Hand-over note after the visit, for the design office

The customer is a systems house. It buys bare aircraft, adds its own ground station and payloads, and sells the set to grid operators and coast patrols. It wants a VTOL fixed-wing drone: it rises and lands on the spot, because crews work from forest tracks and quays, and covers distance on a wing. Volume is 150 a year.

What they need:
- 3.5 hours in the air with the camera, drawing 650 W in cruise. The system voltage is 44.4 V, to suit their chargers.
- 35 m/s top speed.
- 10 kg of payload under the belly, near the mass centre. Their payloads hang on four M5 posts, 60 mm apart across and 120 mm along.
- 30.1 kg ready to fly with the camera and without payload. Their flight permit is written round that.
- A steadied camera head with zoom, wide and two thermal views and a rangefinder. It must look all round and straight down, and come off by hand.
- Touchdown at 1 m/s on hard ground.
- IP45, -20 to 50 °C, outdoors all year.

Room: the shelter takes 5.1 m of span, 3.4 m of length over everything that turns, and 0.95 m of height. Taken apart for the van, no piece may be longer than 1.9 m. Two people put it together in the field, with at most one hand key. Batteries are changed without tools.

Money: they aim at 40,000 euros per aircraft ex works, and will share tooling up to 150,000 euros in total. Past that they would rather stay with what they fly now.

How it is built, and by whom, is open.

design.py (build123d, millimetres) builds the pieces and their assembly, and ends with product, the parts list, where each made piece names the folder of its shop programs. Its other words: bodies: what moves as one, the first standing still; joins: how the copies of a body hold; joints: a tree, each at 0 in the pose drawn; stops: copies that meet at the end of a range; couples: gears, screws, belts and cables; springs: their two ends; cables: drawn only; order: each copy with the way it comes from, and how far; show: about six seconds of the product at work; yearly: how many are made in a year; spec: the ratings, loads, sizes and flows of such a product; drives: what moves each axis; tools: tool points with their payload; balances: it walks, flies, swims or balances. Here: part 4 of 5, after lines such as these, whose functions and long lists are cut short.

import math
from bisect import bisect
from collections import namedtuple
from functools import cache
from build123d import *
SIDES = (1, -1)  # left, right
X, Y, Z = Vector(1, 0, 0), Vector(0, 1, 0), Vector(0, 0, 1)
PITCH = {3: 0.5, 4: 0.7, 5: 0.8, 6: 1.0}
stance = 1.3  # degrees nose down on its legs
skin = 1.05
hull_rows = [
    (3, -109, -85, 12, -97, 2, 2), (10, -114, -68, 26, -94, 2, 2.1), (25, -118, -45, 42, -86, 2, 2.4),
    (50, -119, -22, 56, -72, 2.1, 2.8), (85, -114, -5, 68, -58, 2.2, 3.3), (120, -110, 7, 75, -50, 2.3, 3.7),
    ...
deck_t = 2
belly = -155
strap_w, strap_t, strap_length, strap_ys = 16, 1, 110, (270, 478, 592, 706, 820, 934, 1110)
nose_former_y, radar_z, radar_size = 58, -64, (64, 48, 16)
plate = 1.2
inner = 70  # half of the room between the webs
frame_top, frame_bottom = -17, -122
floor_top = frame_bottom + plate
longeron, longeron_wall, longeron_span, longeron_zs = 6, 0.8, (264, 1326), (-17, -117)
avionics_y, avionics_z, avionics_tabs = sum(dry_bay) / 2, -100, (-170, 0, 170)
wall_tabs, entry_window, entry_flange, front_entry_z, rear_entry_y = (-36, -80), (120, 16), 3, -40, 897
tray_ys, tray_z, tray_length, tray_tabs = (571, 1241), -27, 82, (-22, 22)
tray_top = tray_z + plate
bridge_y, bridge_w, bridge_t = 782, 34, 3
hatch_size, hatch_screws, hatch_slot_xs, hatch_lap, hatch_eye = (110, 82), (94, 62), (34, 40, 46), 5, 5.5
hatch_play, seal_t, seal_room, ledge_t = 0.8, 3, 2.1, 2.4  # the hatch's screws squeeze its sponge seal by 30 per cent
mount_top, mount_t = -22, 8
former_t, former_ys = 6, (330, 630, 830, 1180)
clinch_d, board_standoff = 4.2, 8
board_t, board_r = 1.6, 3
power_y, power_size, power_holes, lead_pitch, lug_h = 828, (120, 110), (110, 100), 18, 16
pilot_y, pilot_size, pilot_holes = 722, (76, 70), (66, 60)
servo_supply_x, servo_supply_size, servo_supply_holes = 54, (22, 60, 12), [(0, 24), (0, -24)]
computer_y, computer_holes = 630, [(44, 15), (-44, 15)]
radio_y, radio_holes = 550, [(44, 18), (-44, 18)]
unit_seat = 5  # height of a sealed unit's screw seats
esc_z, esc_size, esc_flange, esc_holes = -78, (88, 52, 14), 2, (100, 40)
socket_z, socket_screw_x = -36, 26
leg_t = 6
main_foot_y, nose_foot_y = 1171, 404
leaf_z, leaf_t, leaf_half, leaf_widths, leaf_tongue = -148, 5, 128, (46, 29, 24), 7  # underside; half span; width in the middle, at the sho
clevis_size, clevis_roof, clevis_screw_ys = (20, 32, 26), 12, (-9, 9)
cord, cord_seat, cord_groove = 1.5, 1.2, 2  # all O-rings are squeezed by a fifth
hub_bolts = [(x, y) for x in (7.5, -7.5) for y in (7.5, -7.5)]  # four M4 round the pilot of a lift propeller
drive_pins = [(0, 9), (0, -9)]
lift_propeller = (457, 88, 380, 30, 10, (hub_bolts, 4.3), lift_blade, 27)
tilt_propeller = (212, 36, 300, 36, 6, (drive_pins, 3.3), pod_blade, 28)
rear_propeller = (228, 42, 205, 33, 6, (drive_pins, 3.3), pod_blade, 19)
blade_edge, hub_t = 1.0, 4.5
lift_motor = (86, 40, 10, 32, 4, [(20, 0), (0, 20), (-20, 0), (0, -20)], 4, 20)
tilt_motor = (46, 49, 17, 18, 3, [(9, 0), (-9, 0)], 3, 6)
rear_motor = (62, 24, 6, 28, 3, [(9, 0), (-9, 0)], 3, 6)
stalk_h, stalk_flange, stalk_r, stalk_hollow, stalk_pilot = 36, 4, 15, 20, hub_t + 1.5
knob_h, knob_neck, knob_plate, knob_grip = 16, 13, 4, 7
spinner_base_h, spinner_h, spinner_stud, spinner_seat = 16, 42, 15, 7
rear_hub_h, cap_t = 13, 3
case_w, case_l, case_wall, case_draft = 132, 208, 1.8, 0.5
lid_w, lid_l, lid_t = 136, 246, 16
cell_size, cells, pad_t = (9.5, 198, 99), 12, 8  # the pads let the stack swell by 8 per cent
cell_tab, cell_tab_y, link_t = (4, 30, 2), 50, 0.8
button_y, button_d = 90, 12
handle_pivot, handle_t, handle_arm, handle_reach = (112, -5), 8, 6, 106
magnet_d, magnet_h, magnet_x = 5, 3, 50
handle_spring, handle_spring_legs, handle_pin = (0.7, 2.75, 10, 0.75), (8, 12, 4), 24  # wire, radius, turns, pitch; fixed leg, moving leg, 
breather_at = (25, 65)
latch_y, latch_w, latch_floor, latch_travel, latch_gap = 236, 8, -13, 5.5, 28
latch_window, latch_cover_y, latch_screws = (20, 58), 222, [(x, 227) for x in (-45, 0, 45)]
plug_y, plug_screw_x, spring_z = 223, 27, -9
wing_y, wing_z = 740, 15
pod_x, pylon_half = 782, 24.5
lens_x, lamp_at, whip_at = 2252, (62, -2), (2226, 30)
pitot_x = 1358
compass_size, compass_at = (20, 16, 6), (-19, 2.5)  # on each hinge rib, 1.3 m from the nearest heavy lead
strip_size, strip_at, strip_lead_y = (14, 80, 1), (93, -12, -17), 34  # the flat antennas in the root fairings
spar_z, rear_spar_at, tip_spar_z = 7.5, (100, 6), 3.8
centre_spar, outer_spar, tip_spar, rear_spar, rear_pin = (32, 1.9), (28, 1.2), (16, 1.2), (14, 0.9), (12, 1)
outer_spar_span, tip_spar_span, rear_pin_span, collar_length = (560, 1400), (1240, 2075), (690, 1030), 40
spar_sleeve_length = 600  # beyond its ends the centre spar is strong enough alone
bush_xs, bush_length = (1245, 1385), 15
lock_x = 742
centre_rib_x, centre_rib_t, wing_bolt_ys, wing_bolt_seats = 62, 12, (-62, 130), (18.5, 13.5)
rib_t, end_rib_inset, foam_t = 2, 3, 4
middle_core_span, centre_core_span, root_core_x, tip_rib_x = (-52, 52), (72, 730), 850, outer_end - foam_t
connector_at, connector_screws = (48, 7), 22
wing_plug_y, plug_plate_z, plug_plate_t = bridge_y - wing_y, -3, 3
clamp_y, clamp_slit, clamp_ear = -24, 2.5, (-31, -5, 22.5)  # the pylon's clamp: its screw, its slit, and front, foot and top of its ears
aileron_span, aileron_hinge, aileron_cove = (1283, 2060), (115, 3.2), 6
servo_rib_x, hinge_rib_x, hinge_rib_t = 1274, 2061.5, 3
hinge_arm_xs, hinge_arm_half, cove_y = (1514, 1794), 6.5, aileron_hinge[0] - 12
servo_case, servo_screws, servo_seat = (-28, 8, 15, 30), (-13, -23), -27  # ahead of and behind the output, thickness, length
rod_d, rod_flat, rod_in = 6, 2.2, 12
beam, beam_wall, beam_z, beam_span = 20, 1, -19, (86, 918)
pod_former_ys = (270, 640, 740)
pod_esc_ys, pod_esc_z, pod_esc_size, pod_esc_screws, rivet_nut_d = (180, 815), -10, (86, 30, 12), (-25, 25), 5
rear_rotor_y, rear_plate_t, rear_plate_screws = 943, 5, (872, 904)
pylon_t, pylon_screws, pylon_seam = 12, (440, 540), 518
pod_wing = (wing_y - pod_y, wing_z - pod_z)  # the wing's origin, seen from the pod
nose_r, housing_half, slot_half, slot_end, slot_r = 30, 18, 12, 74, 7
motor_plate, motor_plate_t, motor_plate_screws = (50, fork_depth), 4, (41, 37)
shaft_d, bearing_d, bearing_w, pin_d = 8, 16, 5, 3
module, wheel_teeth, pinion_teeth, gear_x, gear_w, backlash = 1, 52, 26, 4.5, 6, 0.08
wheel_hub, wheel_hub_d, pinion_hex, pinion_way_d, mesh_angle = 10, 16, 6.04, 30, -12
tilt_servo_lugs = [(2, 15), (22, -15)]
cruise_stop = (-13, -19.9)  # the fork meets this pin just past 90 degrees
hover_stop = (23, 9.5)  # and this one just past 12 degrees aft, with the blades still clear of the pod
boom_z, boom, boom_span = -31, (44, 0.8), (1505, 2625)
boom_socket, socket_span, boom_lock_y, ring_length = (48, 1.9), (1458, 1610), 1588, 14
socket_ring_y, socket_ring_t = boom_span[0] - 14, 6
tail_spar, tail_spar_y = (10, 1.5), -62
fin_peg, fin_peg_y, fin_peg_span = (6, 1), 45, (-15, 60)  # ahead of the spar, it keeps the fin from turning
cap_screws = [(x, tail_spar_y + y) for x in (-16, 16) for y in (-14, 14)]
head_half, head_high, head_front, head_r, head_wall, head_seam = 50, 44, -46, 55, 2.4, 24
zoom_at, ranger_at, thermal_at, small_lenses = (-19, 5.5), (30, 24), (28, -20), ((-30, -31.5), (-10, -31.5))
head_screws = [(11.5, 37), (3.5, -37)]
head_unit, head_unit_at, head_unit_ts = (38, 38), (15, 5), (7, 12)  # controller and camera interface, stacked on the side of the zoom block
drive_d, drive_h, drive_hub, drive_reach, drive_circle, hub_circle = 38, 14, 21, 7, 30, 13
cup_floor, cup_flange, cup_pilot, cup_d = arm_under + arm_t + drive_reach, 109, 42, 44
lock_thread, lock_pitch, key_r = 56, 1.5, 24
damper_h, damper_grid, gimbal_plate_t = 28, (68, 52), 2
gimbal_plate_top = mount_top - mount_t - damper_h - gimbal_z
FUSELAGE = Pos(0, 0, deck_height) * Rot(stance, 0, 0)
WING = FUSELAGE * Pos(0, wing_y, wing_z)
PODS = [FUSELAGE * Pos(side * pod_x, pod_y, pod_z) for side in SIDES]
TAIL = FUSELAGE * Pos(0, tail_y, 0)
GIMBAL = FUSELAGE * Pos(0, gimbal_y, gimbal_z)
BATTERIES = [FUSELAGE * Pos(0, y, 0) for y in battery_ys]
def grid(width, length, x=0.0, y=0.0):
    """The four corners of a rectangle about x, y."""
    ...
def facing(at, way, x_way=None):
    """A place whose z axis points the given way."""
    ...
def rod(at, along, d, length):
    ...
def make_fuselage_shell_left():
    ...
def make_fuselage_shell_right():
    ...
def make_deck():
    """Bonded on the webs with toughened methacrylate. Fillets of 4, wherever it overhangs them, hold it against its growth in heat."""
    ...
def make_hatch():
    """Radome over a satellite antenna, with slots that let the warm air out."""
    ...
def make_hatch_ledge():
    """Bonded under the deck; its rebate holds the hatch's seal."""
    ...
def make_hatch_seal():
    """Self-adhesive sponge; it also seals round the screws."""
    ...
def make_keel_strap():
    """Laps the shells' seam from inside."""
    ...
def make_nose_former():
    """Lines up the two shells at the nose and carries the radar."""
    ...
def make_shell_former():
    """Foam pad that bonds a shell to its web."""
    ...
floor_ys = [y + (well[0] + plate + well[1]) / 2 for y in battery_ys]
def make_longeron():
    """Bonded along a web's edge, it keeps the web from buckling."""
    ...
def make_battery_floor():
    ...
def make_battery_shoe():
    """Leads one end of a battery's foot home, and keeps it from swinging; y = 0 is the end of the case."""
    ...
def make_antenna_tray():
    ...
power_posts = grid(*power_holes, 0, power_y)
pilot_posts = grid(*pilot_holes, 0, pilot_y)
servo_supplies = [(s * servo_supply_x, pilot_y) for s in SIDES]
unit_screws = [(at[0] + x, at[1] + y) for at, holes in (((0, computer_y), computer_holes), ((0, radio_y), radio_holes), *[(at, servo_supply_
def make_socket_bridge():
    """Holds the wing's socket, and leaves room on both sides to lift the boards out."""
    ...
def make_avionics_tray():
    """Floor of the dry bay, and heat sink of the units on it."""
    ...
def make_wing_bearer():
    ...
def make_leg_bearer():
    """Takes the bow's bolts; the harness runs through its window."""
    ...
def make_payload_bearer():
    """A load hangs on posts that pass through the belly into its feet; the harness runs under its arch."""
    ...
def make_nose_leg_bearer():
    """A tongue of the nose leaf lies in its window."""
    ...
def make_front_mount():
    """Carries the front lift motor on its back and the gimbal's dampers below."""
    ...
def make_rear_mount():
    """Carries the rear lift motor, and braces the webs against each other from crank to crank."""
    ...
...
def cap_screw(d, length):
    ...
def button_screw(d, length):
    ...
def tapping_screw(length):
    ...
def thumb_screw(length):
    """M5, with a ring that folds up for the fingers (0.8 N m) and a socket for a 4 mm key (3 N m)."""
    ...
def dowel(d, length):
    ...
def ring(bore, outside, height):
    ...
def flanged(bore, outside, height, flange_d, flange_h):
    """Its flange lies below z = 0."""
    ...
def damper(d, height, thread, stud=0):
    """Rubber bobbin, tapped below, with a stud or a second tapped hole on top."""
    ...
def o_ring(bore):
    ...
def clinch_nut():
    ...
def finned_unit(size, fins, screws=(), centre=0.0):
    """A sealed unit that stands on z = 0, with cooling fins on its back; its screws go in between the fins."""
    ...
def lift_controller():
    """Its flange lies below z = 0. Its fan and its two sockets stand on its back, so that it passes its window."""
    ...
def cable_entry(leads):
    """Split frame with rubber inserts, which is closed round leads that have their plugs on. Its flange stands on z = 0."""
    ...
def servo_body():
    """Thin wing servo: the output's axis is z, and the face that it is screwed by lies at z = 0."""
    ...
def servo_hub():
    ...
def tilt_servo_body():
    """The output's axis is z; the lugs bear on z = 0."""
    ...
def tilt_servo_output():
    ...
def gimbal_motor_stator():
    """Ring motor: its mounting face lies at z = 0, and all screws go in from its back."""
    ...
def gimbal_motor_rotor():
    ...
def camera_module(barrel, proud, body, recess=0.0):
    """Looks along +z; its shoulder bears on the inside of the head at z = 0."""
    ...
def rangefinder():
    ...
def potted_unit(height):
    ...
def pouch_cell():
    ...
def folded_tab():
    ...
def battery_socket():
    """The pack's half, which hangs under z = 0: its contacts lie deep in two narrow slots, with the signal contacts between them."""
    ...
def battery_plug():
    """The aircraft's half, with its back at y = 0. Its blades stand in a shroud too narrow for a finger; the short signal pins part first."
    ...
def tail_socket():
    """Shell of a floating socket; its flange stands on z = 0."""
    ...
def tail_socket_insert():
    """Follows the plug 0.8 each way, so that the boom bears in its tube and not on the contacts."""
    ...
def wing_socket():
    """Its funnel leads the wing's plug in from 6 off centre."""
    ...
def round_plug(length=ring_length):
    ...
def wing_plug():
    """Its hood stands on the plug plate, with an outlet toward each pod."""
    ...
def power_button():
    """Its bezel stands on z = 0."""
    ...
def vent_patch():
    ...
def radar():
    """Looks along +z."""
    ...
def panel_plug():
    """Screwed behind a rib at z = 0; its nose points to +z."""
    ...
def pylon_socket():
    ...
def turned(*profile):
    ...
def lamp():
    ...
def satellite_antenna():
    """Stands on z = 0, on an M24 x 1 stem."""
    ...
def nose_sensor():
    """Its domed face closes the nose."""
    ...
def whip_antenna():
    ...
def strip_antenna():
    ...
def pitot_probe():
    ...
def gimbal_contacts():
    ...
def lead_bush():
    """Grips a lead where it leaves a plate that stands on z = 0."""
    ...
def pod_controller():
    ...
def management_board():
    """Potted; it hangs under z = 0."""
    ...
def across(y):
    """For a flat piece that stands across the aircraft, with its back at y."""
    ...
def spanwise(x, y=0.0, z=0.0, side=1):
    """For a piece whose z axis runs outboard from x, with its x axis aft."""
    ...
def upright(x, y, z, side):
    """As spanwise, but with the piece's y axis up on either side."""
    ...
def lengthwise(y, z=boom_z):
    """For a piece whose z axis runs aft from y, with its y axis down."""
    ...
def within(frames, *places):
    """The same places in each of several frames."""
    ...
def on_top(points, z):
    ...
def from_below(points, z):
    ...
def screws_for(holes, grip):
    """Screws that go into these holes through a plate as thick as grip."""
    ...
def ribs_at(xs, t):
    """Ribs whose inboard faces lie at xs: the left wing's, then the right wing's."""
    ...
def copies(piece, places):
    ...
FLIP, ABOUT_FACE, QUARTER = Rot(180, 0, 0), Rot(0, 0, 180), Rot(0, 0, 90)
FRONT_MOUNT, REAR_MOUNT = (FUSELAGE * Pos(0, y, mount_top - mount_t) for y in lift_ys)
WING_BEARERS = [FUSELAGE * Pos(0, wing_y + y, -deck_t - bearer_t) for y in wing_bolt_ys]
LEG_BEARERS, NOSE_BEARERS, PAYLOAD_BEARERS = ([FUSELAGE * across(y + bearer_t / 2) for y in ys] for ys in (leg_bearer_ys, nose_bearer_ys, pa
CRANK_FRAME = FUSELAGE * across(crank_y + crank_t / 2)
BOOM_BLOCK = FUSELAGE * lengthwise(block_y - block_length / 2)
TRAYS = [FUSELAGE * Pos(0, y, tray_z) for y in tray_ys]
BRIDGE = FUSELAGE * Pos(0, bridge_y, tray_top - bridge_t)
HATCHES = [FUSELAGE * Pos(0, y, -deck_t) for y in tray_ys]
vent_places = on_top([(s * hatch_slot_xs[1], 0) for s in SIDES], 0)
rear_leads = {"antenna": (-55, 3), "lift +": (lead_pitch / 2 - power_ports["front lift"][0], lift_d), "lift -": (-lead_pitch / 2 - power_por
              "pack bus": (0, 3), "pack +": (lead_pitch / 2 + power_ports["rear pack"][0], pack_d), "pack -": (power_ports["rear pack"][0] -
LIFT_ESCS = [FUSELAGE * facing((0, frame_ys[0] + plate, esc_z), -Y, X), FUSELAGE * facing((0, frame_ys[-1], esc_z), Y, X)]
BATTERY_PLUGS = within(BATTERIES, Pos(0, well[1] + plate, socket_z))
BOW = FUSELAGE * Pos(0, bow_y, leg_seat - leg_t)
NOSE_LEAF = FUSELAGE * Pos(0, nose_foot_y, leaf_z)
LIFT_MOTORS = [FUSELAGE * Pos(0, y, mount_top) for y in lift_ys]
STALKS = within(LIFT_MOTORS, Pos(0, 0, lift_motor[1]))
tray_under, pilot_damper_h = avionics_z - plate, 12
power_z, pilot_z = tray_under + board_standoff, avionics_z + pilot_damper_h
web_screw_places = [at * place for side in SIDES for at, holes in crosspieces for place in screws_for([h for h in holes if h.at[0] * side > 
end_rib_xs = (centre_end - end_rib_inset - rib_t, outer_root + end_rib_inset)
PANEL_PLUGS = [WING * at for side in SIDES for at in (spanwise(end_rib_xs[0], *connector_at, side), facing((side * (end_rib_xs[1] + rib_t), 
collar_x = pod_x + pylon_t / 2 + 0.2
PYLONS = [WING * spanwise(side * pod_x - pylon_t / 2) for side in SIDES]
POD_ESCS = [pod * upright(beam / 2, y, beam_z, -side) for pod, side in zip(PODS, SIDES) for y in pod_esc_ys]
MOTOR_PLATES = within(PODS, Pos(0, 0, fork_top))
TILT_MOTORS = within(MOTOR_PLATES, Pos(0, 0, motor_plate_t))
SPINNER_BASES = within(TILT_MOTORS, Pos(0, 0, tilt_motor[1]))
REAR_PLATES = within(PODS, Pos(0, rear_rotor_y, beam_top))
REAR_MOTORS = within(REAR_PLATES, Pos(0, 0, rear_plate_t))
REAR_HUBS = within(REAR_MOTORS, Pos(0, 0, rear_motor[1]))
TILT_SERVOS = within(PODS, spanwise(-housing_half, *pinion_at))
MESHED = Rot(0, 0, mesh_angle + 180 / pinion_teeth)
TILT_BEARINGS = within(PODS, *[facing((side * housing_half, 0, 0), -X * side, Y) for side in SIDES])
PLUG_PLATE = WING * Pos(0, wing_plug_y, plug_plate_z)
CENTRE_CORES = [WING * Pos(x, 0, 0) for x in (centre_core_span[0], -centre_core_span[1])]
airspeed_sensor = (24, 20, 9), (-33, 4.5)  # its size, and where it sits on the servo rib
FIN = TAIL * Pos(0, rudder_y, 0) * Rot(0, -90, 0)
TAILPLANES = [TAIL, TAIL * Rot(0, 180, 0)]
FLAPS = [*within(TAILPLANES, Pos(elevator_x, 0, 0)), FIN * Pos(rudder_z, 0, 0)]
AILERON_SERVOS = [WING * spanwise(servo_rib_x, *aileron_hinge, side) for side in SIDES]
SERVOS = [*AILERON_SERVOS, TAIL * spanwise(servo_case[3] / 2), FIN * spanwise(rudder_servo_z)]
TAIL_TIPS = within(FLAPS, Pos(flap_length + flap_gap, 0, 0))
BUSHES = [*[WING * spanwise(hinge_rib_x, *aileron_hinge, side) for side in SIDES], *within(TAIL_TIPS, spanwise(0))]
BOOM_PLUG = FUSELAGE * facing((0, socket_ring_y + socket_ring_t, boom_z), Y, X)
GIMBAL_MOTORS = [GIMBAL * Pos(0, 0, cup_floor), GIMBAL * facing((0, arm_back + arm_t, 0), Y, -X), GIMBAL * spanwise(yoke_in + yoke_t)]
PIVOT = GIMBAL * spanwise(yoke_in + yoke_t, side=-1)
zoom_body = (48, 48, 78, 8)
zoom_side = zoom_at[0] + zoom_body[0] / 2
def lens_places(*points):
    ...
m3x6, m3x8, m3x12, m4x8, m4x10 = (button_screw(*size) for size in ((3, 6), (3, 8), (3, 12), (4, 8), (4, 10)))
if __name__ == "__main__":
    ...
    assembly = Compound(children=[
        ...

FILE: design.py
        FUSELAGE * Pos(0, rear_entry_y, avionics_z) * cable_entry(rear_leads),  # Rear cable entry-1
        CRANK_FRAME * make_crank_frame(),  # Crank frame-1
        *copies(make_battery_floor(), [FUSELAGE * Pos(0, y, frame_bottom) for y in floor_ys]),  # Well floor
        *copies(make_battery_shoe(), within(BATTERIES, Pos(0, 0, floor_top), Pos(0, case_l, floor_top) * ABOUT_FACE)),  # Battery shoe
        *copies(make_longeron(), [FUSELAGE * Pos(s * (inner + plate + longeron / 2), 0, z) for s in SIDES for z in longeron_zs]),  # Longeron
        *copies(make_antenna_tray(), TRAYS),  # Top tray
        BRIDGE * make_socket_bridge(),  # Socket bridge-1
        FUSELAGE * Pos(0, avionics_y, tray_under) * make_avionics_tray(),  # Avionics tray-1
        *copies(make_wing_bearer(), WING_BEARERS),  # Wing bearer
        *copies(make_leg_bearer(), LEG_BEARERS),  # Main leg bearer
        *copies(make_nose_leg_bearer(), NOSE_BEARERS),  # Nose leg bearer
        *copies(make_payload_bearer(), PAYLOAD_BEARERS),  # Payload bearer
        FRONT_MOUNT * make_front_mount(),  # Front mount-1
        REAR_MOUNT * make_rear_mount(),  # Rear mount-1
        BOOM_BLOCK * make_boom_block(),  # Boom block-1
        FUSELAGE * lengthwise(socket_span[0]) * make_boom_socket(),  # Boom socket-1
        FUSELAGE * lengthwise(socket_ring_y) * make_socket_ring(),  # Socket ring-1
        *copies(m4x10, web_screw_places),  # Web screw, thread lock
        *copies(m4x8, within([BOOM_BLOCK], *screws_for(boom_block_holes, plate))),  # Block screw, thread lock
        *copies(make_shell_former(), [FUSELAGE * Pos(0, y, 0) * at for at in (across(former_t / 2), ABOUT_FACE * across(former_t / 2)) for y in former_ys]),  # Shell former
        FUSELAGE * make_fuselage_shell_left(),  # Fuselage shell left-1
        FUSELAGE * make_fuselage_shell_right(),  # Fuselage shell right-1
        *copies(make_keel_strap(), [FUSELAGE * Pos(0, y, belly + skin + 0.33) for y in strap_ys]),  # Keel strap
        FUSELAGE * across(nose_former_y + former_t) * make_nose_former(),  # Nose former-1
        FUSELAGE * Pos(0, 0, radar_z) * across(nose_former_y) * radar(),  # Nose radar-1
        FUSELAGE * Pos(0, 0, -deck_t) * make_deck(),  # Deck-1
        *copies(make_hatch(), HATCHES),  # Hatch
        *copies(make_hatch_ledge(), within(HATCHES, Pos(0, 0, -seal_room - ledge_t))),  # Hatch ledge
        *copies(make_hatch_seal(), within(HATCHES, Pos(0, 0, -seal_room))),  # Hatch seal

        *copies(vent_patch(), within(HATCHES[:1], *vent_places)),  # Vent membrane
        *copies(vent_patch(), within(HATCHES[1:], *vent_places)),  # Vent mesh
        *copies(ring(3, clinch_d, -deck_t - tray_z), within(TRAYS, *on_top(grid(*hatch_screws), 0))),  # Hatch post
        *copies(m3x6, within(HATCHES, *on_top(grid(*hatch_screws), deck_t))),  # Hatch screw, nylon patch
        *copies(satellite_antenna(), within(TRAYS, Pos(0, 0, plate))),  # GNSS antenna
        BRIDGE * Pos(0, 0, bridge_t) * wing_socket(),  # Wing socket-1
        *copies(ring(24, 30, 3), within([*TRAYS, BRIDGE, PLUG_PLATE, FUSELAGE * lengthwise(socket_ring_y)], Pos(0, 0, -3))),  # Panel nut
        FUSELAGE * facing((0, hull_rows[0][0] - 0.1, hull_rows[0][4]), -Y, X) * nose_sensor(),  # Nose camera-1
        *copies(ring(3, clinch_d, board_standoff), within([FUSELAGE], *on_top(power_posts, tray_under))),  # Board post
        FUSELAGE * Pos(0, power_y, power_z) * make_power_board(),  # Power board-1
        *copies(damper(7, pilot_damper_h, 3), within([FUSELAGE], *on_top(pilot_posts, avionics_z))),  # Controller damper
        FUSELAGE * Pos(0, pilot_y, pilot_z) * make_flight_controller(),  # Flight controller-1
        *copies(m3x6, within([FUSELAGE], *on_top(power_posts, power_z + board_t), *on_top(pilot_posts, pilot_z + board_t))),  # Board screw, thread lock
        FUSELAGE * Pos(0, computer_y, avionics_z) * finned_unit((100, 78, 16), 8, computer_holes),  # Vision computer-1
        FUSELAGE * Pos(0, radio_y, avionics_z) * finned_unit((100, 62, 14), 6, radio_holes),  # Radio-1
        *copies(finned_unit(servo_supply_size, 4, servo_supply_holes), within([FUSELAGE], *on_top(servo_supplies, avionics_z))),  # Servo supply
        *copies(m3x8, within([FUSELAGE], *on_top(unit_screws, avionics_z + unit_seat))),  # Unit screw, thread lock
        *copies(m3x6, within([FUSELAGE], *from_below(pilot_posts, tray_under))),  # Tray screw, thread lock
        *copies(clinch_nut(), [*within(LIFT_ESCS, *on_top(grid(*esc_holes), plate)), *within([FUSELAGE], *from_below(unit_screws, tray_under))]),  # Clinch nut
        *copies(lift_controller(), LIFT_ESCS),  # Lift ESC
        *copies(m3x6, within(LIFT_ESCS, *from_below(grid(*esc_holes), -esc_flange))),  # Lift ESC screw, thread lock
        *copies(battery_plug(), BATTERY_PLUGS),  # Battery plug
        *copies(m3x6, within(BATTERY_PLUGS, *[facing((s * socket_screw_x, -plate, 0), -Y) for s in SIDES])),  # Battery plug screw, thread lock

        BOW * make_main_leg_bow(),  # Main leg bow-1
        *copies(button_screw(5, 20), within([BOW], *from_below([hole.at[:2] for hole in bow_holes], 0))),  # Bow bolt, thread lock
        FUSELAGE * spanwise(-leg_t / 2, nose_foot_y) * make_nose_leg(),  # Nose leg-1
        NOSE_LEAF * make_nose_leaf(),  # Nose leaf-1
        NOSE_LEAF * make_nose_clevis(),  # Nose clevis-1
        *copies(cap_screw(4, 16), within([NOSE_LEAF], *on_top([(0, y) for y in clevis_screw_ys], leaf_t))),  # Clevis screw, thread lock
        *copies(cap_screw(4, 20), within([NOSE_LEAF], *screws_for(clevis_holes[2:4], 0))),  # Nose leg screw, thread lock
        *copies(make_foot(), within([FUSELAGE], main_foot(1), main_foot(-1))),  # Foot
        FUSELAGE * facing((0, nose_foot_y, nose_tip_z), Z, Y) * make_nose_foot(),  # Nose foot-1

        *copies(motor_stator(lift_motor), LIFT_MOTORS),  # Lift motor stator
        *copies(motor_rotor(lift_motor), LIFT_MOTORS),  # Lift motor rotor
        *copies(button_screw(4, 16), within(LIFT_MOTORS, *from_below(grid(lift_motor[3], lift_motor[3]), -mount_t))),  # Lift motor screw, thread lock
        STALKS[0] * make_rotor_stalk(),  # Front rotor stalk-1
        STALKS[1] * make_rotor_stalk(),  # Rear rotor stalk-1
        *copies(m4x10, within(STALKS, *on_top(lift_motor[5], stalk_flange))),  # Stalk screw, thread lock
        STALKS[0] * Pos(0, 0, stalk_h + hub_t / 2) * propeller(lift_propeller, -1),  # Front lift propeller-1
        STALKS[1] * Pos(0, 0, stalk_h + hub_t / 2) * propeller(lift_propeller, 1),  # Rear lift propeller-1
        *copies(make_rotor_knob(), within(STALKS, Pos(0, 0, stalk_h + hub_t))),  # Rotor knob
        *copies(cap_screw(4, 16), within(STALKS, *on_top(hub_bolts, stalk_h + hub_t + knob_plate))),  # Lift hub screw, thread lock

        *copies(make_battery_case(), within(BATTERIES, Pos(0, case_l / 2, floor_top))),  # Battery case
        *copies(pouch_cell(), within(BATTERIES, *[Pos(x, case_l / 2, cell_foot) for x in cell_xs])),  # Cell
        *copies(folded_tab(), within(BATTERIES, *[Pos(x, case_l / 2 + s * cell_tab_y, cell_foot + cell_size[2]) for x in cell_xs for s in (-1, 1)])),  # Cell tab
        *copies(make_cell_link(), within(BATTERIES, *on_top(link_places, link_z))),  # Cell link
        *copies(make_cell_pad(), within(BATTERIES, *[spanwise(cells * cell_size[0] / 2, case_l / 2, cell_foot + cell_size[2] / 2, s) for s in SIDES])),  # Cell pad
        *copies(make_battery_lid(), BATTERIES),  # Battery lid
        *copies(management_board(), within(BATTERIES, Pos(0, (handle_pivot[0] + case_l + 6) / 2, -2.5))),  # Battery management unit
        *copies(power_button(), within(BATTERIES, Pos(0, button_y, 0))),  # Power button
        *copies(turned((0, -3), (4.5, -3), (4.5, 1.4), (0, 1.4)), within(BATTERIES, Pos(0, button_y, 0))),  # Power button cap
        *copies(battery_socket(), within(BATTERIES, Pos(0, plug_y, -lid_t))),  # Battery socket
        *copies(tapping_screw(13), within(BATTERIES, *from_below([(s * plug_screw_x, plug_y) for s in SIDES], -lid_t - 4))),  # Battery socket screw
        *copies(make_battery_handle(), within(BATTERIES, Pos(0, handle_pivot[0], handle_under))),  # Battery handle
        *copies(rod((0, 0, 0), Z, magnet_d, magnet_h), within(BATTERIES, *on_top(magnets, handle_under + 0.1))),  # Handle magnet
        *copies(rod((0, 0, 0), Z, magnet_d, magnet_h), within(BATTERIES, *on_top(magnets, handle_under - magnet_h - 0.1))),  # Lid magnet
        *copies(dowel(4, handle_pin), within(BATTERIES, *[spanwise(handle_out - handle_pin - 0.2, *handle_pivot, s) for s in SIDES])),  # Handle pin
        *copies(make_handle_spring(), within(BATTERIES, Pos(coil_x, *handle_pivot))),  # Handle spring
        *copies(turned((0, -0.3), (7, -0.3), (7, 0), (0, 0)), within(BATTERIES, Pos(*breather_at, -2.4))),  # Pack membrane
        *copies(make_battery_latch(), within(BATTERIES, *[Pos(0, latch_y, 0) * at * across(latch_w / 2) for at in (Location(), ABOUT_FACE)])),  # Battery latch
        *copies(make_latch_spring(), within(BATTERIES, spanwise(-latch_gap / 2, latch_y, spring_z))),  # Latch spring
        *copies(make_latch_cover(), within(BATTERIES, Pos(0, latch_cover_y, -deck_t))),  # Latch cover
        *copies(tapping_screw(9.5), within(BATTERIES, *on_top(latch_screws, 0))),  # Latch cover screw

        WING * spanwise(-spar_end, 0, spar_z) * make_centre_spar(),  # Centre spar-1
        WING * spanwise(-spar_sleeve_length / 2, 0, spar_z) * make_spar_sleeve(),  # Spar sleeve-1
        WING * spanwise(-spar_end, *rear_spar_at) * make_rear_spar(),  # Rear spar-1
        *copies(make_centre_rib(), ribs_at([centre_rib_x - centre_rib_t / 2], centre_rib_t)),  # Centre rib
        WING * make_middle_nose_core(),  # Middle nose core-1
        WING * make_middle_rear_core(),  # Middle rear core-1
        *copies(make_centre_nose_core(), CENTRE_CORES),  # Centre nose core
        *copies(make_centre_rear_core(), CENTRE_CORES),  # Centre rear core
        PLUG_PLATE * make_plug_plate(),  # Plug plate-1
        *copies(make_end_rib(), ribs_at(end_rib_xs, rib_t)),  # End rib
        *copies(panel_plug(), PANEL_PLUGS),  # Panel plug
        *copies(m3x6, within(PANEL_PLUGS, *on_top([(s * connector_screws, 0) for s in SIDES], rib_t))),  # Panel plug screw, thread lock
        WING * make_centre_skin_upper(),  # Centre wing skin upper-1
        WING * make_centre_skin_lower(),  # Centre wing skin lower-1
        WING * make_wing_saddle(),  # Wing saddle-1
        WING * make_root_fairing_left(),  # Root fairing left-1
        WING * make_root_fairing_right(),  # Root fairing right-1
        WING * Pos(strip_at) * strip_antenna(),  # Link antenna-1
        WING * Pos(-strip_at[0], *strip_at[1:]) * strip_antenna(),  # Traffic antenna-1
        BRIDGE * Pos(0, 0, bridge_t) * wing_plug(),  # Wing plug-1
        *copies(thumb_screw(45), [WING * Pos(s * centre_rib_x, y, seat) for s in SIDES for y, seat in zip(wing_bolt_ys, wing_bolt_seats)]),  # Wing bolt
        *copies(thumb_screw(12), [WING * Pos(s * lock_x, 0, spar_z + centre_spar[0] / 2) for s in SIDES]),  # Wing lock screw

        *copies(make_outer_spar(), [WING * upright(outer_spar_span[0], 0, spar_z, s) for s in SIDES]),  # Outer spar
        *copies(make_spar_plug(), [WING * upright(lock_x - bush_length / 2, 0, spar_z, s) for s in SIDES]),  # Spar plug
        *copies(make_spar_bush(), [WING * upright(x, 0, spar_z, s) for s in SIDES for x in bush_xs]),  # Spar bush
        *copies(make_tip_spar(), [WING * spanwise(tip_spar_span[0], 0, tip_spar_z, s) for s in SIDES]),  # Tip spar
        *copies(make_incidence_pin(), [WING * spanwise(rear_pin_span[0], *rear_spar_at, s) for s in SIDES]),  # Incidence tube
        *copies(make_spar_collar(), [WING * spanwise(collar_x, 0, spar_z, s) for s in SIDES]),  # Spar collar
        *copies(make_pin_collar(), [WING * spanwise(collar_x, *rear_spar_at, s) for s in SIDES]),  # Incidence collar
        WING * make_root_core_left(),  # Root core left-1
        WING * make_root_core_right(),  # Root core right-1
        WING * make_aileron_core_left(),  # Aileron core left-1
        WING * make_aileron_core_right(),  # Aileron core right-1
        *copies(make_tip_foam_rib(), ribs_at([tip_rib_x], foam_t)),  # Tip foam rib
        *copies(make_servo_rib(), ribs_at([servo_rib_x], hinge_rib_t)),  # Servo rib
        *copies(make_hinge_arm(), ribs_at(hinge_arm_xs, hinge_rib_t)),  # Hinge arm
        *copies(make_servo_door(), [WING * servo_door_place(s) for s in SIDES]),  # Servo door
        *copies(make_hinge_rib(), ribs_at([hinge_rib_x], hinge_rib_t)),  # Hinge rib
        WING * make_left_skin_upper(),  # Left wing skin upper-1
        WING * make_left_skin_lower(),  # Left wing skin lower-1
        WING * make_right_skin_upper(),  # Right wing skin upper-1
        WING * make_right_skin_lower(),  # Right wing skin lower-1
        WING * Pos(0, *aileron_hinge) * make_aileron_left(),  # Aileron left-1
        WING * Pos(0, *aileron_hinge) * make_aileron_right(),  # Aileron right-1
        *copies(make_aileron_rod(), [WING * spanwise(aileron_rod_span[0], *aileron_hinge, s) for s in SIDES]),  # Aileron rod
        *copies(servo_body(), SERVOS),  # Surface servo
        *copies(servo_hub(), SERVOS),  # Surface servo hub
        *copies(cap_screw(3, 30), within(AILERON_SERVOS, *from_below([(x, 0) for x in servo_screws], servo_seat))),  # Aileron servo screw, thread lock
        *copies(flanged(rod_d + 0.05, 8, 6, 12, 1), BUSHES),  # Hinge bush
        WING * make_wing_tip_left(),  # Wing tip left-1
        WING * make_wing_tip_right(),  # Wing tip right-1
        WING * make_tip_lens_left(),  # Tip lens left-1
        WING * make_tip_lens_right(),  # Tip lens right-1
        *copies(lamp(), [WING * spanwise(lens_x, *lamp_at, s) for s in SIDES]),  # Navigation lamp
        *copies(whip_antenna(), [WING * Pos(s * whip_at[0], whip_at[1], 0) for s in SIDES]),  # Whip antenna
        WING * Pos(pitot_x, pitot_y, 0) * make_pitot_mount_left(),  # Pitot mount left-1
        WING * Pos(-pitot_x, pitot_y, 0) * make_pitot_mount_right(),  # Pitot mount right-1
        *copies(pitot_probe(), [WING * facing((s * pitot_x, pitot_y, 0), -Y, X) for s in SIDES]),  # Airspeed probe
        *copies(Box(*airspeed_sensor[0]), [WING * Pos(s * (aileron_core_span[0] + airspeed_sensor[0][0] / 2), *airspeed_sensor[1]) for s in SIDES]),  # Airspeed sensor
        *copies(Box(*compass_size), [WING * Pos(s * (hinge_rib_x + hinge_rib_t + compass_size[0] / 2), *compass_at) for s in SIDES]),  # Compass

        *copies(make_pod_beam(), within(PODS, Pos(0, 0, beam_z))),  # Pod beam
        *copies(make_pod_former(), within(PODS, *[across(y + former_t) for y in pod_former_ys])),  # Pod former
        *copies(make_pylon(), PYLONS),  # Pylon
        *copies(thumb_screw(25), [WING * Pos(s * pod_x, clamp_y, clamp_ear[2]) for s in SIDES]),  # Pod clamp screw
        *copies(pylon_socket(), [WING * spanwise(s * pod_x, *connector_at) for s in SIDES]),  # Pylon socket
        *copies(make_rear_motor_plate(), REAR_PLATES),  # Rear motor plate
        *copies(m4x8, within(PODS, *from_below([(0, y) for y in (*pylon_screws, *rear_plate_screws)], beam_top - beam_wall))),  # Beam screw, thread lock
        *copies(pod_controller(), POD_ESCS),  # Pod ESC
        *copies(ring(3, rivet_nut_d, 8), within(POD_ESCS, *on_top([(x, 0) for x in pod_esc_screws], -8))),  # Rivet nut
        *copies(m3x12, within(POD_ESCS, *on_top([(x, 0) for x in pod_esc_screws], unit_seat))),  # Pod ESC screw, thread lock
        *copies(make_tilt_housing(), PODS),  # Tilt housing
        *copies(m4x8, within(PODS, *[spanwise(beam / 2, spigot_screw_y, beam_z, s) for s in SIDES])),  # Spigot screw, thread lock
        *copies(flanged(10.8, bearing_d, bearing_w - 1, 18, 1), TILT_BEARINGS),  # Tilt bearing outer ring
        *copies(ring(shaft_d, 10.6, bearing_w), within(TILT_BEARINGS, Pos(0, 0, -1))),  # Tilt bearing inner ring
        *copies(make_tilt_spacer(), within(PODS, *[spanwise(housing_half + 1, side=s) for s in SIDES])),  # Tilt spacer
        *copies(make_tilt_shaft(), within(PODS, spanwise(0))),  # Tilt shaft
        *copies(make_tilt_wheel(), within(PODS, spanwise(gear_x) * Rot(0, 0, mesh_angle))),  # Tilt wheel
        *copies(dowel(pin_d, 16), within(PODS, facing(X * wheel_pin_x - mesh_way * 8, mesh_way))),  # Wheel pin
        *copies(make_tilt_fork(), PODS),  # Tilt fork
        *copies(dowel(pin_d, 20), within(PODS, *[facing((s * fork_pin_x, -10, 0), Y) for s in SIDES])),  # Fork pin
        *copies(make_tilt_motor_plate(), MOTOR_PLATES),  # Tilt motor plate
        *copies(m3x8, within(MOTOR_PLATES, *on_top(grid(*motor_plate_screws), motor_plate_t))),  # Motor plate screw, thread lock
        *copies(lead_bush(), MOTOR_PLATES),  # Lead bush
        *copies(dowel(4, 16), within(PODS, spanwise(slot_half, *cruise_stop))),  # Cruise stop pin
        *copies(dowel(4, 16), within(PODS, spanwise(slot_half, *hover_stop))),  # Hover stop pin
        *copies(tilt_servo_body(), TILT_SERVOS),  # Tilt servo
        *copies(tilt_servo_output(), within(TILT_SERVOS, MESHED)),  # Tilt servo output
        *copies(m3x8, within(TILT_SERVOS, *from_below(tilt_servo_lugs, -2.5))),  # Tilt servo screw, thread lock
        *copies(make_tilt_pinion(), within(TILT_SERVOS, Pos(0, 0, housing_half + gear_x) * MESHED)),  # Tilt pinion
        *copies(ring(3.2, 9, 0.8), within(TILT_SERVOS, Pos(0, 0, housing_half + gear_x + gear_w))),  # Pinion washer
        *copies(m3x6, within(TILT_SERVOS, Pos(0, 0, housing_half + gear_x + gear_w + 0.8))),  # Pinion screw, thread lock
        *copies(make_nose_cover(), PODS),  # Pod nose cover
        *copies(make_gear_cover(), PODS),  # Gear cover
        *copies(motor_stator(tilt_motor), TILT_MOTORS),  # Front pod motor stator
        *copies(motor_rotor(tilt_motor), TILT_MOTORS),  # Front pod motor rotor
        *copies(m3x12, within(TILT_MOTORS, *from_below(grid(tilt_motor[3], tilt_motor[3]), -motor_plate_t))),  # Front pod motor screw, thread lock
        *copies(make_spinner_base(), SPINNER_BASES),  # Spinner base
        *copies(propeller(tilt_propeller, 1), within(SPINNER_BASES, Pos(0, 0, spinner_base_h + hub_t / 2))),  # Front pod propeller
        *copies(o_ring(tilt_propeller[4]), within(SPINNER_BASES, Pos(0, 0, spinner_base_h + hub_t + cord_seat / 2))),  # Spinner O-ring
        *copies(make_spinner(), within(SPINNER_BASES, Pos(0, 0, spinner_base_h + hub_t))),  # Spinner
        *copies(cap_screw(3, 12), within(SPINNER_BASES, *on_top(tilt_motor[5], spinner_seat))),  # Spinner base screw, thread lock
        *copies(dowel(pin_d, 10), within(SPINNER_BASES, *on_top(drive_pins, spinner_base_h - 6))),  # Pod drive pin
        *copies(motor_stator(rear_motor), REAR_MOTORS),  # Rear pod motor stator
        *copies(motor_rotor(rear_motor), within(REAR_MOTORS, QUARTER)),  # Rear pod motor rotor
        *copies(m3x12, within(REAR_PLATES, *from_below(grid(rear_motor[3], rear_motor[3]), 0))),  # Rear pod motor screw, thread lock
        *copies(make_rear_hub(), REAR_HUBS),  # Rear pod hub
        *copies(propeller(rear_propeller, -1), within(REAR_HUBS, Pos(0, 0, rear_hub_h + hub_t / 2))),  # Rear pod propeller
        *copies(make_propeller_cap(), within(REAR_HUBS, Pos(0, 0, rear_hub_h + hub_t))),  # Hub cap
        *copies(cap_screw(3, 25), within(REAR_HUBS, *on_top(drive_pins, rear_hub_h + hub_t + cap_t))),  # Hub screw, thread lock
        PODS[0] * make_left_pod_outer_shell(),  # Left pod outer shell-1
        PODS[0] * make_left_pod_inner_shell(),  # Left pod inner shell-1
        PODS[1] * make_right_pod_outer_shell(),  # Right pod outer shell-1
        PODS[1] * make_right_pod_inner_shell(),  # Right pod inner shell-1
        *copies(make_pylon_cover_front(), within(PODS, Pos(0, *pod_wing))),  # Pylon cover front
        *copies(make_pylon_cover_rear(), within(PODS, Pos(0, *pod_wing))),  # Pylon cover rear

        FUSELAGE * lengthwise(boom_span[0]) * make_boom(),  # Tail boom-1
        *copies(make_boom_ring(), [FUSELAGE * lengthwise(y) for y in (boom_span[0], boom_lock_y - ring_length / 2)]),  # Boom ring
        BOOM_PLUG * round_plug(),  # Tail plug-1
        BOOM_PLUG * tail_socket(),  # Tail socket-1
        BOOM_PLUG * tail_socket_insert(),  # Tail socket insert-1
        FUSELAGE * Pos(0, boom_lock_y, boom_z - boom_socket[0] / 2) * FLIP * thumb_screw(12),  # Boom lock screw-1
        TAIL * make_tail_saddle(),  # Tail saddle-1
        TAIL * make_tail_cap(),  # Tail cap-1
        *copies(tapping_screw(13), within([TAIL], *on_top(cap_screws, cap_screw_seat))),  # Tail cap screw
        TAIL * make_tail_cone(),  # Tail cone-1
        TAIL * make_rudder_servo_plug(),  # Rudder servo plug-1
        TAIL * spanwise(*plug_screw_at) * tapping_screw(13),  # Servo plug screw-1
        TAIL * spanwise(-tail_spar_half, tail_spar_y) * make_tail_spar(),  # Tail spar-1
        FIN * spanwise(fin_spar_span[0], tail_spar_y) * make_fin_spar(),  # Fin spar-1
        TAIL * Pos(0, fin_peg_y, fin_peg_span[0]) * make_fin_peg(),  # Fin peg-1
        *copies(make_tailplane_half(), TAILPLANES),  # Tailplane half
        FIN * make_fin(),  # Fin-1
        *copies(make_tail_flap(), FLAPS),  # Tail flap
        *copies(make_flap_rod(), within(FLAPS, spanwise(flap_rod_span[0]))),  # Flap rod
        *copies(make_tail_tip(), TAIL_TIPS[:2]),  # Tailplane tip
        TAIL_TIPS[2] * make_fin_tip(),  # Fin tip-1
        *copies(dowel(pin_d, 14), within(TAIL_TIPS, Pos(tip_socket / 2, tail_spar_y, -7))),  # Tip pin

        *copies(damper(14, damper_h, 4, mount_t), within([GIMBAL], *on_top(grid(*damper_grid), gimbal_plate_top))),  # Gimbal damper
        GIMBAL * Pos(0, 0, socket_top) * make_gimbal_plate(),  # Gimbal plate-1
        *copies(m4x10, within([GIMBAL], *from_below(grid(*damper_grid), socket_top))),  # Damper screw, thread lock
        GIMBAL * Pos(0, 0, cup_flange) * make_gimbal_socket(),  # Gimbal socket-1
        *copies(m3x6, within([GIMBAL], *on_top(socket_screws, gimbal_plate_top))),  # Gimbal socket screw, thread lock

        GIMBAL * Pos(0, key_r, cup_flange - 3) * dowel(2, 8),  # Gimbal key pin-1
        GIMBAL * Pos(0, 0, cup_floor) * make_gimbal_cup(),  # Gimbal cup-1
        GIMBAL * Pos(0, 0, cup_floor + cup_groove_z) * o_ring(cup_pilot),  # Gimbal O-ring-1
        GIMBAL * Pos(0, 0, cup_flange + 6) * gimbal_contacts(),  # Gimbal contacts-1
        GIMBAL * Pos(0, 0, cup_flange + 3) * turned((0, 0), (drive_d / 2 + 0.45, 0), (drive_d / 2 + 0.45, 3), (0, 3)),  # Gimbal contact plate-1
        GIMBAL * Pos(0, 0, cup_flange) * make_lock_ring(),  # Gimbal lock ring-1
        *copies(gimbal_motor_stator(), GIMBAL_MOTORS),  # Gimbal motor stator
        *copies(gimbal_motor_rotor(), GIMBAL_MOTORS),  # Gimbal motor rotor
        *copies(cap_screw(3, 12), within(GIMBAL_MOTORS, *on_top(drive_screws, 9))),  # Gimbal stator screw, thread lock
        *copies(cap_screw(3, 16), within(GIMBAL_MOTORS, *on_top(hub_screws, 6))),  # Gimbal hub screw, nylon patch
        GIMBAL * make_gimbal_arm(),  # Gimbal arm-1
        GIMBAL * make_gimbal_yoke(),  # Gimbal yoke-1
        PIVOT * make_pitch_pivot(),  # Pitch pivot-1
        *copies(cap_screw(3, 8), within([PIVOT], *on_top(drive_screws, pivot_seat))),  # Pivot screw, thread lock
        GIMBAL * spanwise(-head_half) * ring(10, 12.9, 5),  # Pitch bearing inner ring-1
        GIMBAL * spanwise(-head_half) * ring(13.1, 19, 5),  # Pitch bearing outer ring-1
        GIMBAL * make_head_front(),  # Camera head front-1
        GIMBAL * make_head_rear(),  # Camera head rear-1
        *copies(turned((1.5, -4), (2, -4), (2, 0), (1.5, 0)), within([GIMBAL * spanwise(head_half)], *on_top(hub_screws, 0))),  # Head insert
        *copies(tapping_screw(13), [GIMBAL * facing((x, head_screw_seat, z), Y) for x, z in head_screws]),  # Head screw
        *copies(camera_module(46, 4, zoom_body, 38), lens_places(zoom_at)),  # Zoom camera
        *copies(camera_module(36, 3, (37, 37, 30, 18), 29), lens_places(thermal_at)),  # Long thermal camera
        *copies(camera_module(15, 1, (17, 17, 24, 5), 10), lens_places(small_lenses[0])),  # Short thermal camera
        *copies(camera_module(15, 1, (17, 17, 16, 5), 8), lens_places(small_lenses[1])),  # Wide camera
        *copies(rangefinder(), lens_places(ranger_at)),  # Laser rangefinder
        GIMBAL * spanwise(zoom_side, *head_unit_at) * potted_unit(head_unit_ts[0]),  # Gimbal controller-1
        GIMBAL * spanwise(zoom_side + head_unit_ts[0], *head_unit_at) * potted_unit(head_unit_ts[1]),  # Camera interface-1
    ])

# ---------------------------------------------------------------- The product

def point(frame, *at):
    return [round(v, 3) for v in (frame * Pos(*at)).position]


def aim(way):
    """A direction of the aircraft, as it stands."""
    return [round(v, 6) for v in Vector(way).normalized().rotate(Axis.X, stance)]


def nth(name, *numbers):
    return [f"{name}-{n}" for n in numbers]


def batch(name, k=0, count=1):
    """The copies of a piece that belong to the k-th of several like units."""
    return nth(name, *range(k * count + 1, (k + 1) * count + 1))


def unit(k, *names):
    """One copy of each piece, of the k-th unit."""
    return [f"{name}-{k + 1}" for name in names]


def joined(how, these, those):
    return [[this, that, how] for this in these for that in those]


def pairs(how, these, those):
    return [[this, that, how] for this, that in zip(these, those)]


def made(folder, material, finish, **more):
    return {"folder": folder, "material": material, "finish": finish, **more}


def bought(name, grams, finish="black plastic", material="aluminium 6061-T6", threads=()):
    return {"bought": name, "grams": grams, "finish": finish, "material": material, **({"threads": list(threads)} if threads else {})}


def thread(d, start, end, male=False, pitch=None):
    return {"male": male, "d": d, "pitch": pitch or PITCH[d], "from": list(start), "to": list(end)}


def taps(d, points, z0, z1):
    return [thread(d, (x, y, z0), (x, y, z1)) for x, y in points]


def motor_pieces(name, label, motor, grams, base_finish):
    _, height, _, square, base_thread, screws, rotor_thread, _ = motor
    return {f"{name} stator": bought(label, grams[0], base_finish, threads=taps(base_thread, grid(square, square), 0, 9.5)),
            f"{name} rotor": bought(label, grams[1], BLACK, threads=taps(rotor_thread, screws, height, height - 8))}


def thumb_piece(length, grams):
    return bought(f"folding-ring thumb screw M5x{length} with 4 mm hexagon socket and nylon locking patch", grams, "#d2d4d8 paint", "stainless steel 304", [thread(5, (0, 0, 0), (0, 0, -length), True)])


GREY, MID_GREY, DARK_GREY, BLACK = "#b2b5ba paint", "#85878b paint", "#55585c paint", "#1b1b1d paint"
GREY_PLASTIC, BLACK_PLASTIC, WHITE_PLASTIC = "#b2b5ba plastic", "#1f1f21 plastic", "#e4e5e8 plastic"
HARD, ALLOY, SHEET, STAINLESS = "aluminium 7075-T6", "aluminium 6061-T6", "aluminium 5052-H32", "stainless steel 303"
TILT_SERVO = "brushless servo 12 V 4 N m peak, steel gears 300:1, absolute encoder, two CAN ports"
SURFACE_SERVO = "sealed wing servo 8.4 V 2.5 N m peak, steel gears 280:1, absolute encoder, hollow output, two CAN ports"
GIMBAL_MOTOR = "hollow-shaft gimbal torque motor 12 V with CAN driver, absolute encoder and 12-way slip ring"
POWER_BUTTON = "sealed push button 12 mm with ring lamp, IP67"
CARBON = "carbon laminate"
CELL = "lithium-ion pouch cell 3.7 V 30 Ah, with nickel-plated tabs"
TILT_BEARING = "flanged sealed ball bearing F688, 8 x 16 x 5"
TAIL_SOCKET = "keyed blind-mate socket with floating insert, 6 pins, 10 A"

made_pieces = {
    HARD: {"aluminium": ["Web left", "Web right", "Frame", "Avionics tray", "Centre spar", "Rear spar", "Outer spar", "Tip spar", "Incidence tube", "Spar collar", "Spar sleeve",
                         "Incidence collar", "Tail spar", "Fin spar", "Boom socket", "Flap rod", "Nose leg bearer", "Nose leaf", "Fin peg"],
           GREY: ["Tail boom"], DARK_GREY: ["Main leg bow", "Nose leg"]},
    ALLOY: {"aluminium": ["Top tray", "Socket bridge", "Longeron", "Wing bearer", "Main leg bearer", "Payload bearer", "Front mount", "Rear mount", "Boom block", "Centre rib", "End rib", "Servo rib", "Hinge rib",
                          "Spar plug", "Spar bush", "Pod beam", "Pylon", "Rear motor plate", "Tilt spacer", "Boom ring", "Gimbal plate", "Gimbal socket", "Well floor",
                          "Front bay wall", "Rear bay wall", "Crank frame", "Socket ring", "Plug plate"],
            BLACK: ["Front rotor stalk", "Rotor knob", "Spinner base", "Spinner", "Rear pod hub", "Hub cap", "Gimbal cup", "Gimbal lock ring"],
            DARK_GREY: ["Nose clevis"], MID_GREY: ["Tilt housing", "Tilt fork", "Tilt motor plate", "Pitch pivot"], GREY: ["Battery handle", "Rear rotor stalk"]},
    SHEET: {BLACK: ["Gimbal arm", "Gimbal yoke"]},
    STAINLESS: {"stainless steel": ["Tilt shaft", "Aileron rod"]},
    "copper": {"copper": ["Cell link"]},
    "stainless steel 420": {"stainless steel": ["Tilt pinion", "Tilt wheel"]},
    "stainless steel 304": {"stainless steel": ["Latch spring"]},
    "stainless spring steel 301": {"stainless steel": ["Handle spring"]},
    "ABS": {GREY: ["Fuselage shell left", "Fuselage shell right", "Deck", "Hatch", "Latch cover", "Centre wing skin upper", "Centre wing skin lower", "Left wing skin upper",
                   "Left wing skin lower", "Right wing skin upper", "Right wing skin lower", "Left pod outer shell", "Left pod inner shell", "Right pod outer shell", "Right pod inner shell",
                   "Servo door"], GREY_PLASTIC: ["Hinge arm", "Keel strap"]},
    "PC-ABS V0": {GREY_PLASTIC: ["Battery case"]},
    "ASA": {GREY_PLASTIC: ["Battery lid", "Wing tip left", "Wing tip right", "Pylon cover front", "Pylon cover rear", "Tail saddle", "Tail cap", "Tail cone",
                           "Tailplane tip", "Fin tip", "Rudder servo plug", "Battery shoe", "Hatch ledge"],
            "#85878b plastic": ["Camera head front", "Camera head rear", "Pod nose cover", "Gear cover"], WHITE_PLASTIC: ["Pitot mount left", "Pitot mount right"],
            BLACK_PLASTIC: ["Root fairing left", "Root fairing right"]},
    "PETG": {"#3a3c40 plastic": ["Tip lens left", "Tip lens right"]},
    "acetal (POM)": {BLACK_PLASTIC: ["Battery latch"]},
    "rubber EPDM": {"#55585c rubber": ["Foot", "Nose foot"]},
    # Cores, formers and tail surfaces are of rigid foam of 150 kg a cubic metre, the saddle, the hatch seals and the cell pads of closed-cell sponge
    "foam": {GREY_PLASTIC: ["Shell former", "Nose former", "Pod former", "Cell pad", "Middle nose core", "Middle rear core", "Centre nose core", "Centre rear core",
                            "Root core left", "Root core right", "Aileron core left", "Aileron core right", "Tip foam rib", "Wing saddle"],
             GREY: ["Aileron left", "Aileron right", "Tailplane half", "Fin", "Tail flap"], BLACK_PLASTIC: ["Hatch seal"]},
    "FR4": {"green plastic": ["Power board", "Flight controller"]},
}
pieces = {name: made(name.lower().replace(" ", "_"), material, finish) for material, finishes in made_pieces.items() for finish, names in finishes.items() for name in names}
for end in ("Front", "Rear"):
    pieces[f"{end} rotor stalk"]["folder"] = "rotor_stalk"
pieces["Spinner base"]["threads"] = [thread(6, (0, 0, spinner_base_h + 5), (0, 0, spinner_base_h + spinner_stud), True)]
pieces["Spinner"]["threads"] = [thread(6, (0, 0, cord_seat), (0, 0, spinner_holes[0].depth))]
pieces["Gimbal socket"]["threads"] = [thread(lock_thread, (0, 0, 0), (0, 0, thread_length), True, lock_pitch)]
pieces["Gimbal lock ring"]["threads"] = [thread(lock_thread, (0, 0, 1), (0, 0, thread_length), False, lock_pitch)]

# Screws that touch ABS or ASA have a nylon patch, since liquid thread lock cracks these
for size, names in {
    "ISO7380 M3x6": ["Hatch screw, nylon patch", "Board screw, thread lock", "Tray screw, thread lock", "Lift ESC screw, thread lock", "Battery plug screw, thread lock",
                     "Panel plug screw, thread lock", "Pinion screw, thread lock", "Gimbal socket screw, thread lock"],
    "ISO7380 M3x8": ["Tilt servo screw, thread lock", "Unit screw, thread lock", "Motor plate screw, thread lock"],
    "ISO7380 M3x12": ["Front pod motor screw, thread lock", "Rear pod motor screw, thread lock", "Pod ESC screw, thread lock"],
    "ISO7380 M4x8": ["Block screw, thread lock", "Beam screw, thread lock", "Spigot screw, thread lock"],
    "ISO7380 M4x10": ["Web screw, thread lock", "Stalk screw, thread lock", "Damper screw, thread lock"],
    "ISO7380 M4x16": ["Lift motor screw, thread lock"], "ISO7380 M5x20": ["Bow bolt, thread lock"],
    "ISO4762 M3x8": ["Pivot screw, thread lock"], "ISO4762 M3x12": ["Gimbal stator screw, thread lock", "Spinner base screw, thread lock"], "ISO4762 M3x16": ["Gimbal hub screw, nylon patch"],
    "ISO4762 M3x25": ["Hub screw, thread lock"], "ISO4762 M3x30": ["Aileron servo screw, thread lock"], "ISO4762 M4x16": ["Lift hub screw, thread lock"],
    "ISO4762 M4x20": ["Nose leg screw, thread lock"],
    "TAPPING 2.9x9.5": ["Latch cover screw"], "TAPPING 2.9x13": ["Battery socket screw", "Tail cap screw", "Head screw", "Servo plug screw"],
    "ISO2338 2x8": ["Gimbal key pin"], "ISO2338 3x10": ["Pod drive pin"], "ISO2338 3x14": ["Tip pin"], "ISO2338 3x16": ["Wheel pin"], "ISO2338 3x20": ["Fork pin"],
    "ISO2338 4x16": ["Cruise stop pin", "Hover stop pin"], "ISO2338 4x24": ["Handle pin"], "CLINCH M3": ["Clinch nut"], "MAGNET 5x3": ["Handle magnet", "Lid magnet"],
    "ORING 6x1.5": ["Spinner O-ring"], "ORING 42x1.5": ["Gimbal O-ring"],
    "STANDOFF M3x8": ["Board post"], "STANDOFF M3x25": ["Hatch post"], "INSERT M3x4": ["Head insert"], "BEARING 6800": ["Pitch bearing inner ring", "Pitch bearing outer ring"],
}.items():
    pieces |= {name: {"bought": size, **({"finish": "stainless steel"} if size.startswith(("ISO", "TAPPING")) else {})} for name in names}
# The nose leaf pries on these two as it bends, so they are high-tensile steel with a zinc flake coat, tightened to 2.4 N m
pieces["Clevis screw, thread lock"] = {"bought": "ISO4762 M4x16 12.9", "finish": "zinc flake steel"}

pieces |= {
    **motor_pieces("Lift motor", "brushless outrunner motor 86 x 40, stator 75 x 21, 44.4 V 85 KV 3800 W, with encoder for parking", lift_motor, (470, 290), BLACK),
    **motor_pieces("Front pod motor", "brushless outrunner motor 4030, 44.4 V 220 KV 1400 W", tilt_motor, (170, 100), "#b01e2c paint"),
    **motor_pieces("Rear pod motor", "brushless outrunner motor 5510, 44.4 V 180 KV 900 W, with encoder for parking", rear_motor, (120, 80), BLACK),
    "Front lift propeller": bought("carbon propeller 36 x 15, clockwise", 225, BLACK_PLASTIC, CARBON),
    "Rear lift propeller": bought("carbon propeller 36 x 15, anticlockwise", 225, BLACK_PLASTIC, CARBON),
    "Front pod propeller": bought("carbon propeller 17 x 12, anticlockwise", 42, BLACK_PLASTIC, CARBON),
    "Rear pod propeller": bought("carbon propeller 18 x 8, clockwise", 48, BLACK_PLASTIC, CARBON),
    "Lift ESC": bought("potted motor controller 12S 100 A with sealed fan and sockets, two CAN ports", 195, BLACK),
    "Servo supply": bought("potted servo supply 12S to 8.4 V, 10 A, short-circuit proof", 36, BLACK),
    "Front cable entry": bought("split cable entry 120 x 16, IP65, with inserts for 9 leads", 18, material="PA6"),
    "Rear cable entry": bought("split cable entry 120 x 16, IP65, with inserts for 8 leads", 18, material="PA6"),
    "Vent membrane": bought("self-adhesive vent membrane on a polyester carrier, 19 x 50, IP67", 0.3, BLACK_PLASTIC, "PET"),
    "Vent mesh": bought("self-adhesive vent mesh 19 x 50, openings 0.6", 0.3, BLACK_PLASTIC, "PET"),
    "Pack membrane": bought("self-adhesive vent membrane on a polyester carrier, 14 round, IP67", 0.1, BLACK_PLASTIC, "PET"),
    "Power button": bought(POWER_BUTTON, 6, "aluminium"), "Power button cap": bought(POWER_BUTTON, 1, BLACK_PLASTIC, "PC"),
    "Pod ESC": bought("potted motor controller 12S 40 A with 12 V 5 A servo outlet, two CAN ports", 62, DARK_GREY),
    "Rivet nut": bought("flush blind rivet nut M3", 0.4, "aluminium", threads=taps(3, [(0, 0)], 0, 8)),
    "Lead bush": bought("strain relief bush for a 5 mm cable, hole 13", 1, "black rubber", "rubber EPDM"),
    "Tilt servo": bought(TILT_SERVO, 72, BLACK),
    "Tilt servo output": bought(TILT_SERVO, 8, "stainless steel", STAINLESS, taps(3, [(0, 0)], housing_half + gear_x + gear_w - 0.2, housing_half + gear_x + gear_w - 8)),
    "Surface servo": bought(SURFACE_SERVO, 38, BLACK),
    "Surface servo hub": bought(SURFACE_SERVO, 8, "aluminium"),
    "Gimbal motor stator": bought(GIMBAL_MOTOR, 42, MID_GREY),
    "Gimbal motor rotor": bought(GIMBAL_MOTOR, 18, DARK_GREY),
    "Tilt bearing outer ring": bought(TILT_BEARING, 3, "stainless steel", "stainless steel 420"),
    "Tilt bearing inner ring": bought(TILT_BEARING, 1.5, "stainless steel", "stainless steel 420"),
    "Hinge bush": bought("flanged plain bush 6 x 8 x 7", 1.4, "bronze", "sintered bronze"),
    "Pinion washer": bought("large washer ISO 7093 M3", 0.3, "stainless steel", "stainless steel 304"),
    "Wing bolt": thumb_piece(45, 16), "Wing lock screw": thumb_piece(12, 11), "Boom lock screw": thumb_piece(12, 11), "Pod clamp screw": thumb_piece(25, 13),
    "Panel nut": bought("panel nut M24 x 1", 2, "aluminium", threads=[thread(24, (0, 0, 0), (0, 0, 3), False, 1)]),
    "Controller damper": bought("silicone vibration mount 7 x 12, M3 both ends", 1, "black rubber", "silicone", [*taps(3, [(0, 0)], 0, 5.4), *taps(3, [(0, 0)], pilot_damper_h, pilot_damper_h - 5.4)]),
    "Gimbal damper": bought("silicone vibration mount 14 x 28, M4 stud and M4 thread", 7, "black rubber", "silicone",
                            [*taps(4, [(0, 0)], 0, 12.6), thread(4, (0, 0, damper_h), (0, 0, damper_h + mount_t), True)]),
    "Cell": bought(CELL, 438, "#c8c9cc plastic", "PET"), "Cell tab": bought(CELL, 1, "nickel", "copper"),
    "Battery management unit": bought("potted 12S management unit 200 A with protection, balancer, fuse, precharge, main switch, interlock and stop inputs and thermistor, CAN", 140, material="FR4"),
    "Battery socket": bought("gasketed keyed touch-proof blade socket 200 A with 6 signal contacts, IP67", 32, material="PBT-GF30"),
    "Battery plug": bought("keyed shrouded blade plug 200 A with 6 short signal pins, two of them bridged as an interlock", 36, material="PBT-GF30", threads=[thread(3, (s * socket_screw_x, 0, 0), (s * socket_screw_x, 7, 0)) for s in SIDES]),
    "Wing socket": bought("keyed floating blind-mate socket with funnel, 2 x 120 A, servo, signal and coaxial pins", 32, threads=[thread(24, (0, 0, 0), (0, 0, -12), True, 1)]),
    "Wing plug": bought("keyed blind-mate plug, 2 x 120 A, servo, signal and coaxial pins", 42,
                        threads=[thread(24, (0, 0, wing_z + plug_plate_z - tray_top - 5), (0, 0, wing_z + plug_plate_z + plug_plate_t - tray_top), True, 1)]),
    "Gimbal contacts": bought("spring contact socket, 14 pins, two of them to sense the camera or its dummy", 8, material="PBT-GF30"), "Gimbal contact plate": bought("contact plate, 14 pads, two of them bridged", 5, material="PBT-GF30"),
    "Tail socket": bought(TAIL_SOCKET, 11, threads=[thread(24, (0, 0, 0), (0, 0, -12), True, 1)]), "Tail socket insert": bought(TAIL_SOCKET, 3, material="PBT-GF30"),
    "Tail plug": bought("keyed blind-mate plug, 6 pins, 10 A", 12),
    "Panel plug": bought("keyed D plug, 2 x 60 A, signal and coaxial pins", 18, material="PBT-GF30", threads=taps(3, [(s * connector_screws, 0) for s in SIDES], 0, -7)),
    "Pylon socket": bought("keyed double D socket with a branch, 2 x 60 A, signal and coaxial pins", 28, material="PBT-GF30"),
    "GNSS antenna": bought("four-band RTK antenna with receiver, 5 V", 42, WHITE_PLASTIC, "ASA", [thread(24, (0, 0, 0), (0, 0, -8), True, 1)]),
    "Nose radar": bought("forward obstacle radar 77 GHz 200 m, 12 V, CAN", 90, material="PBT-GF30"),
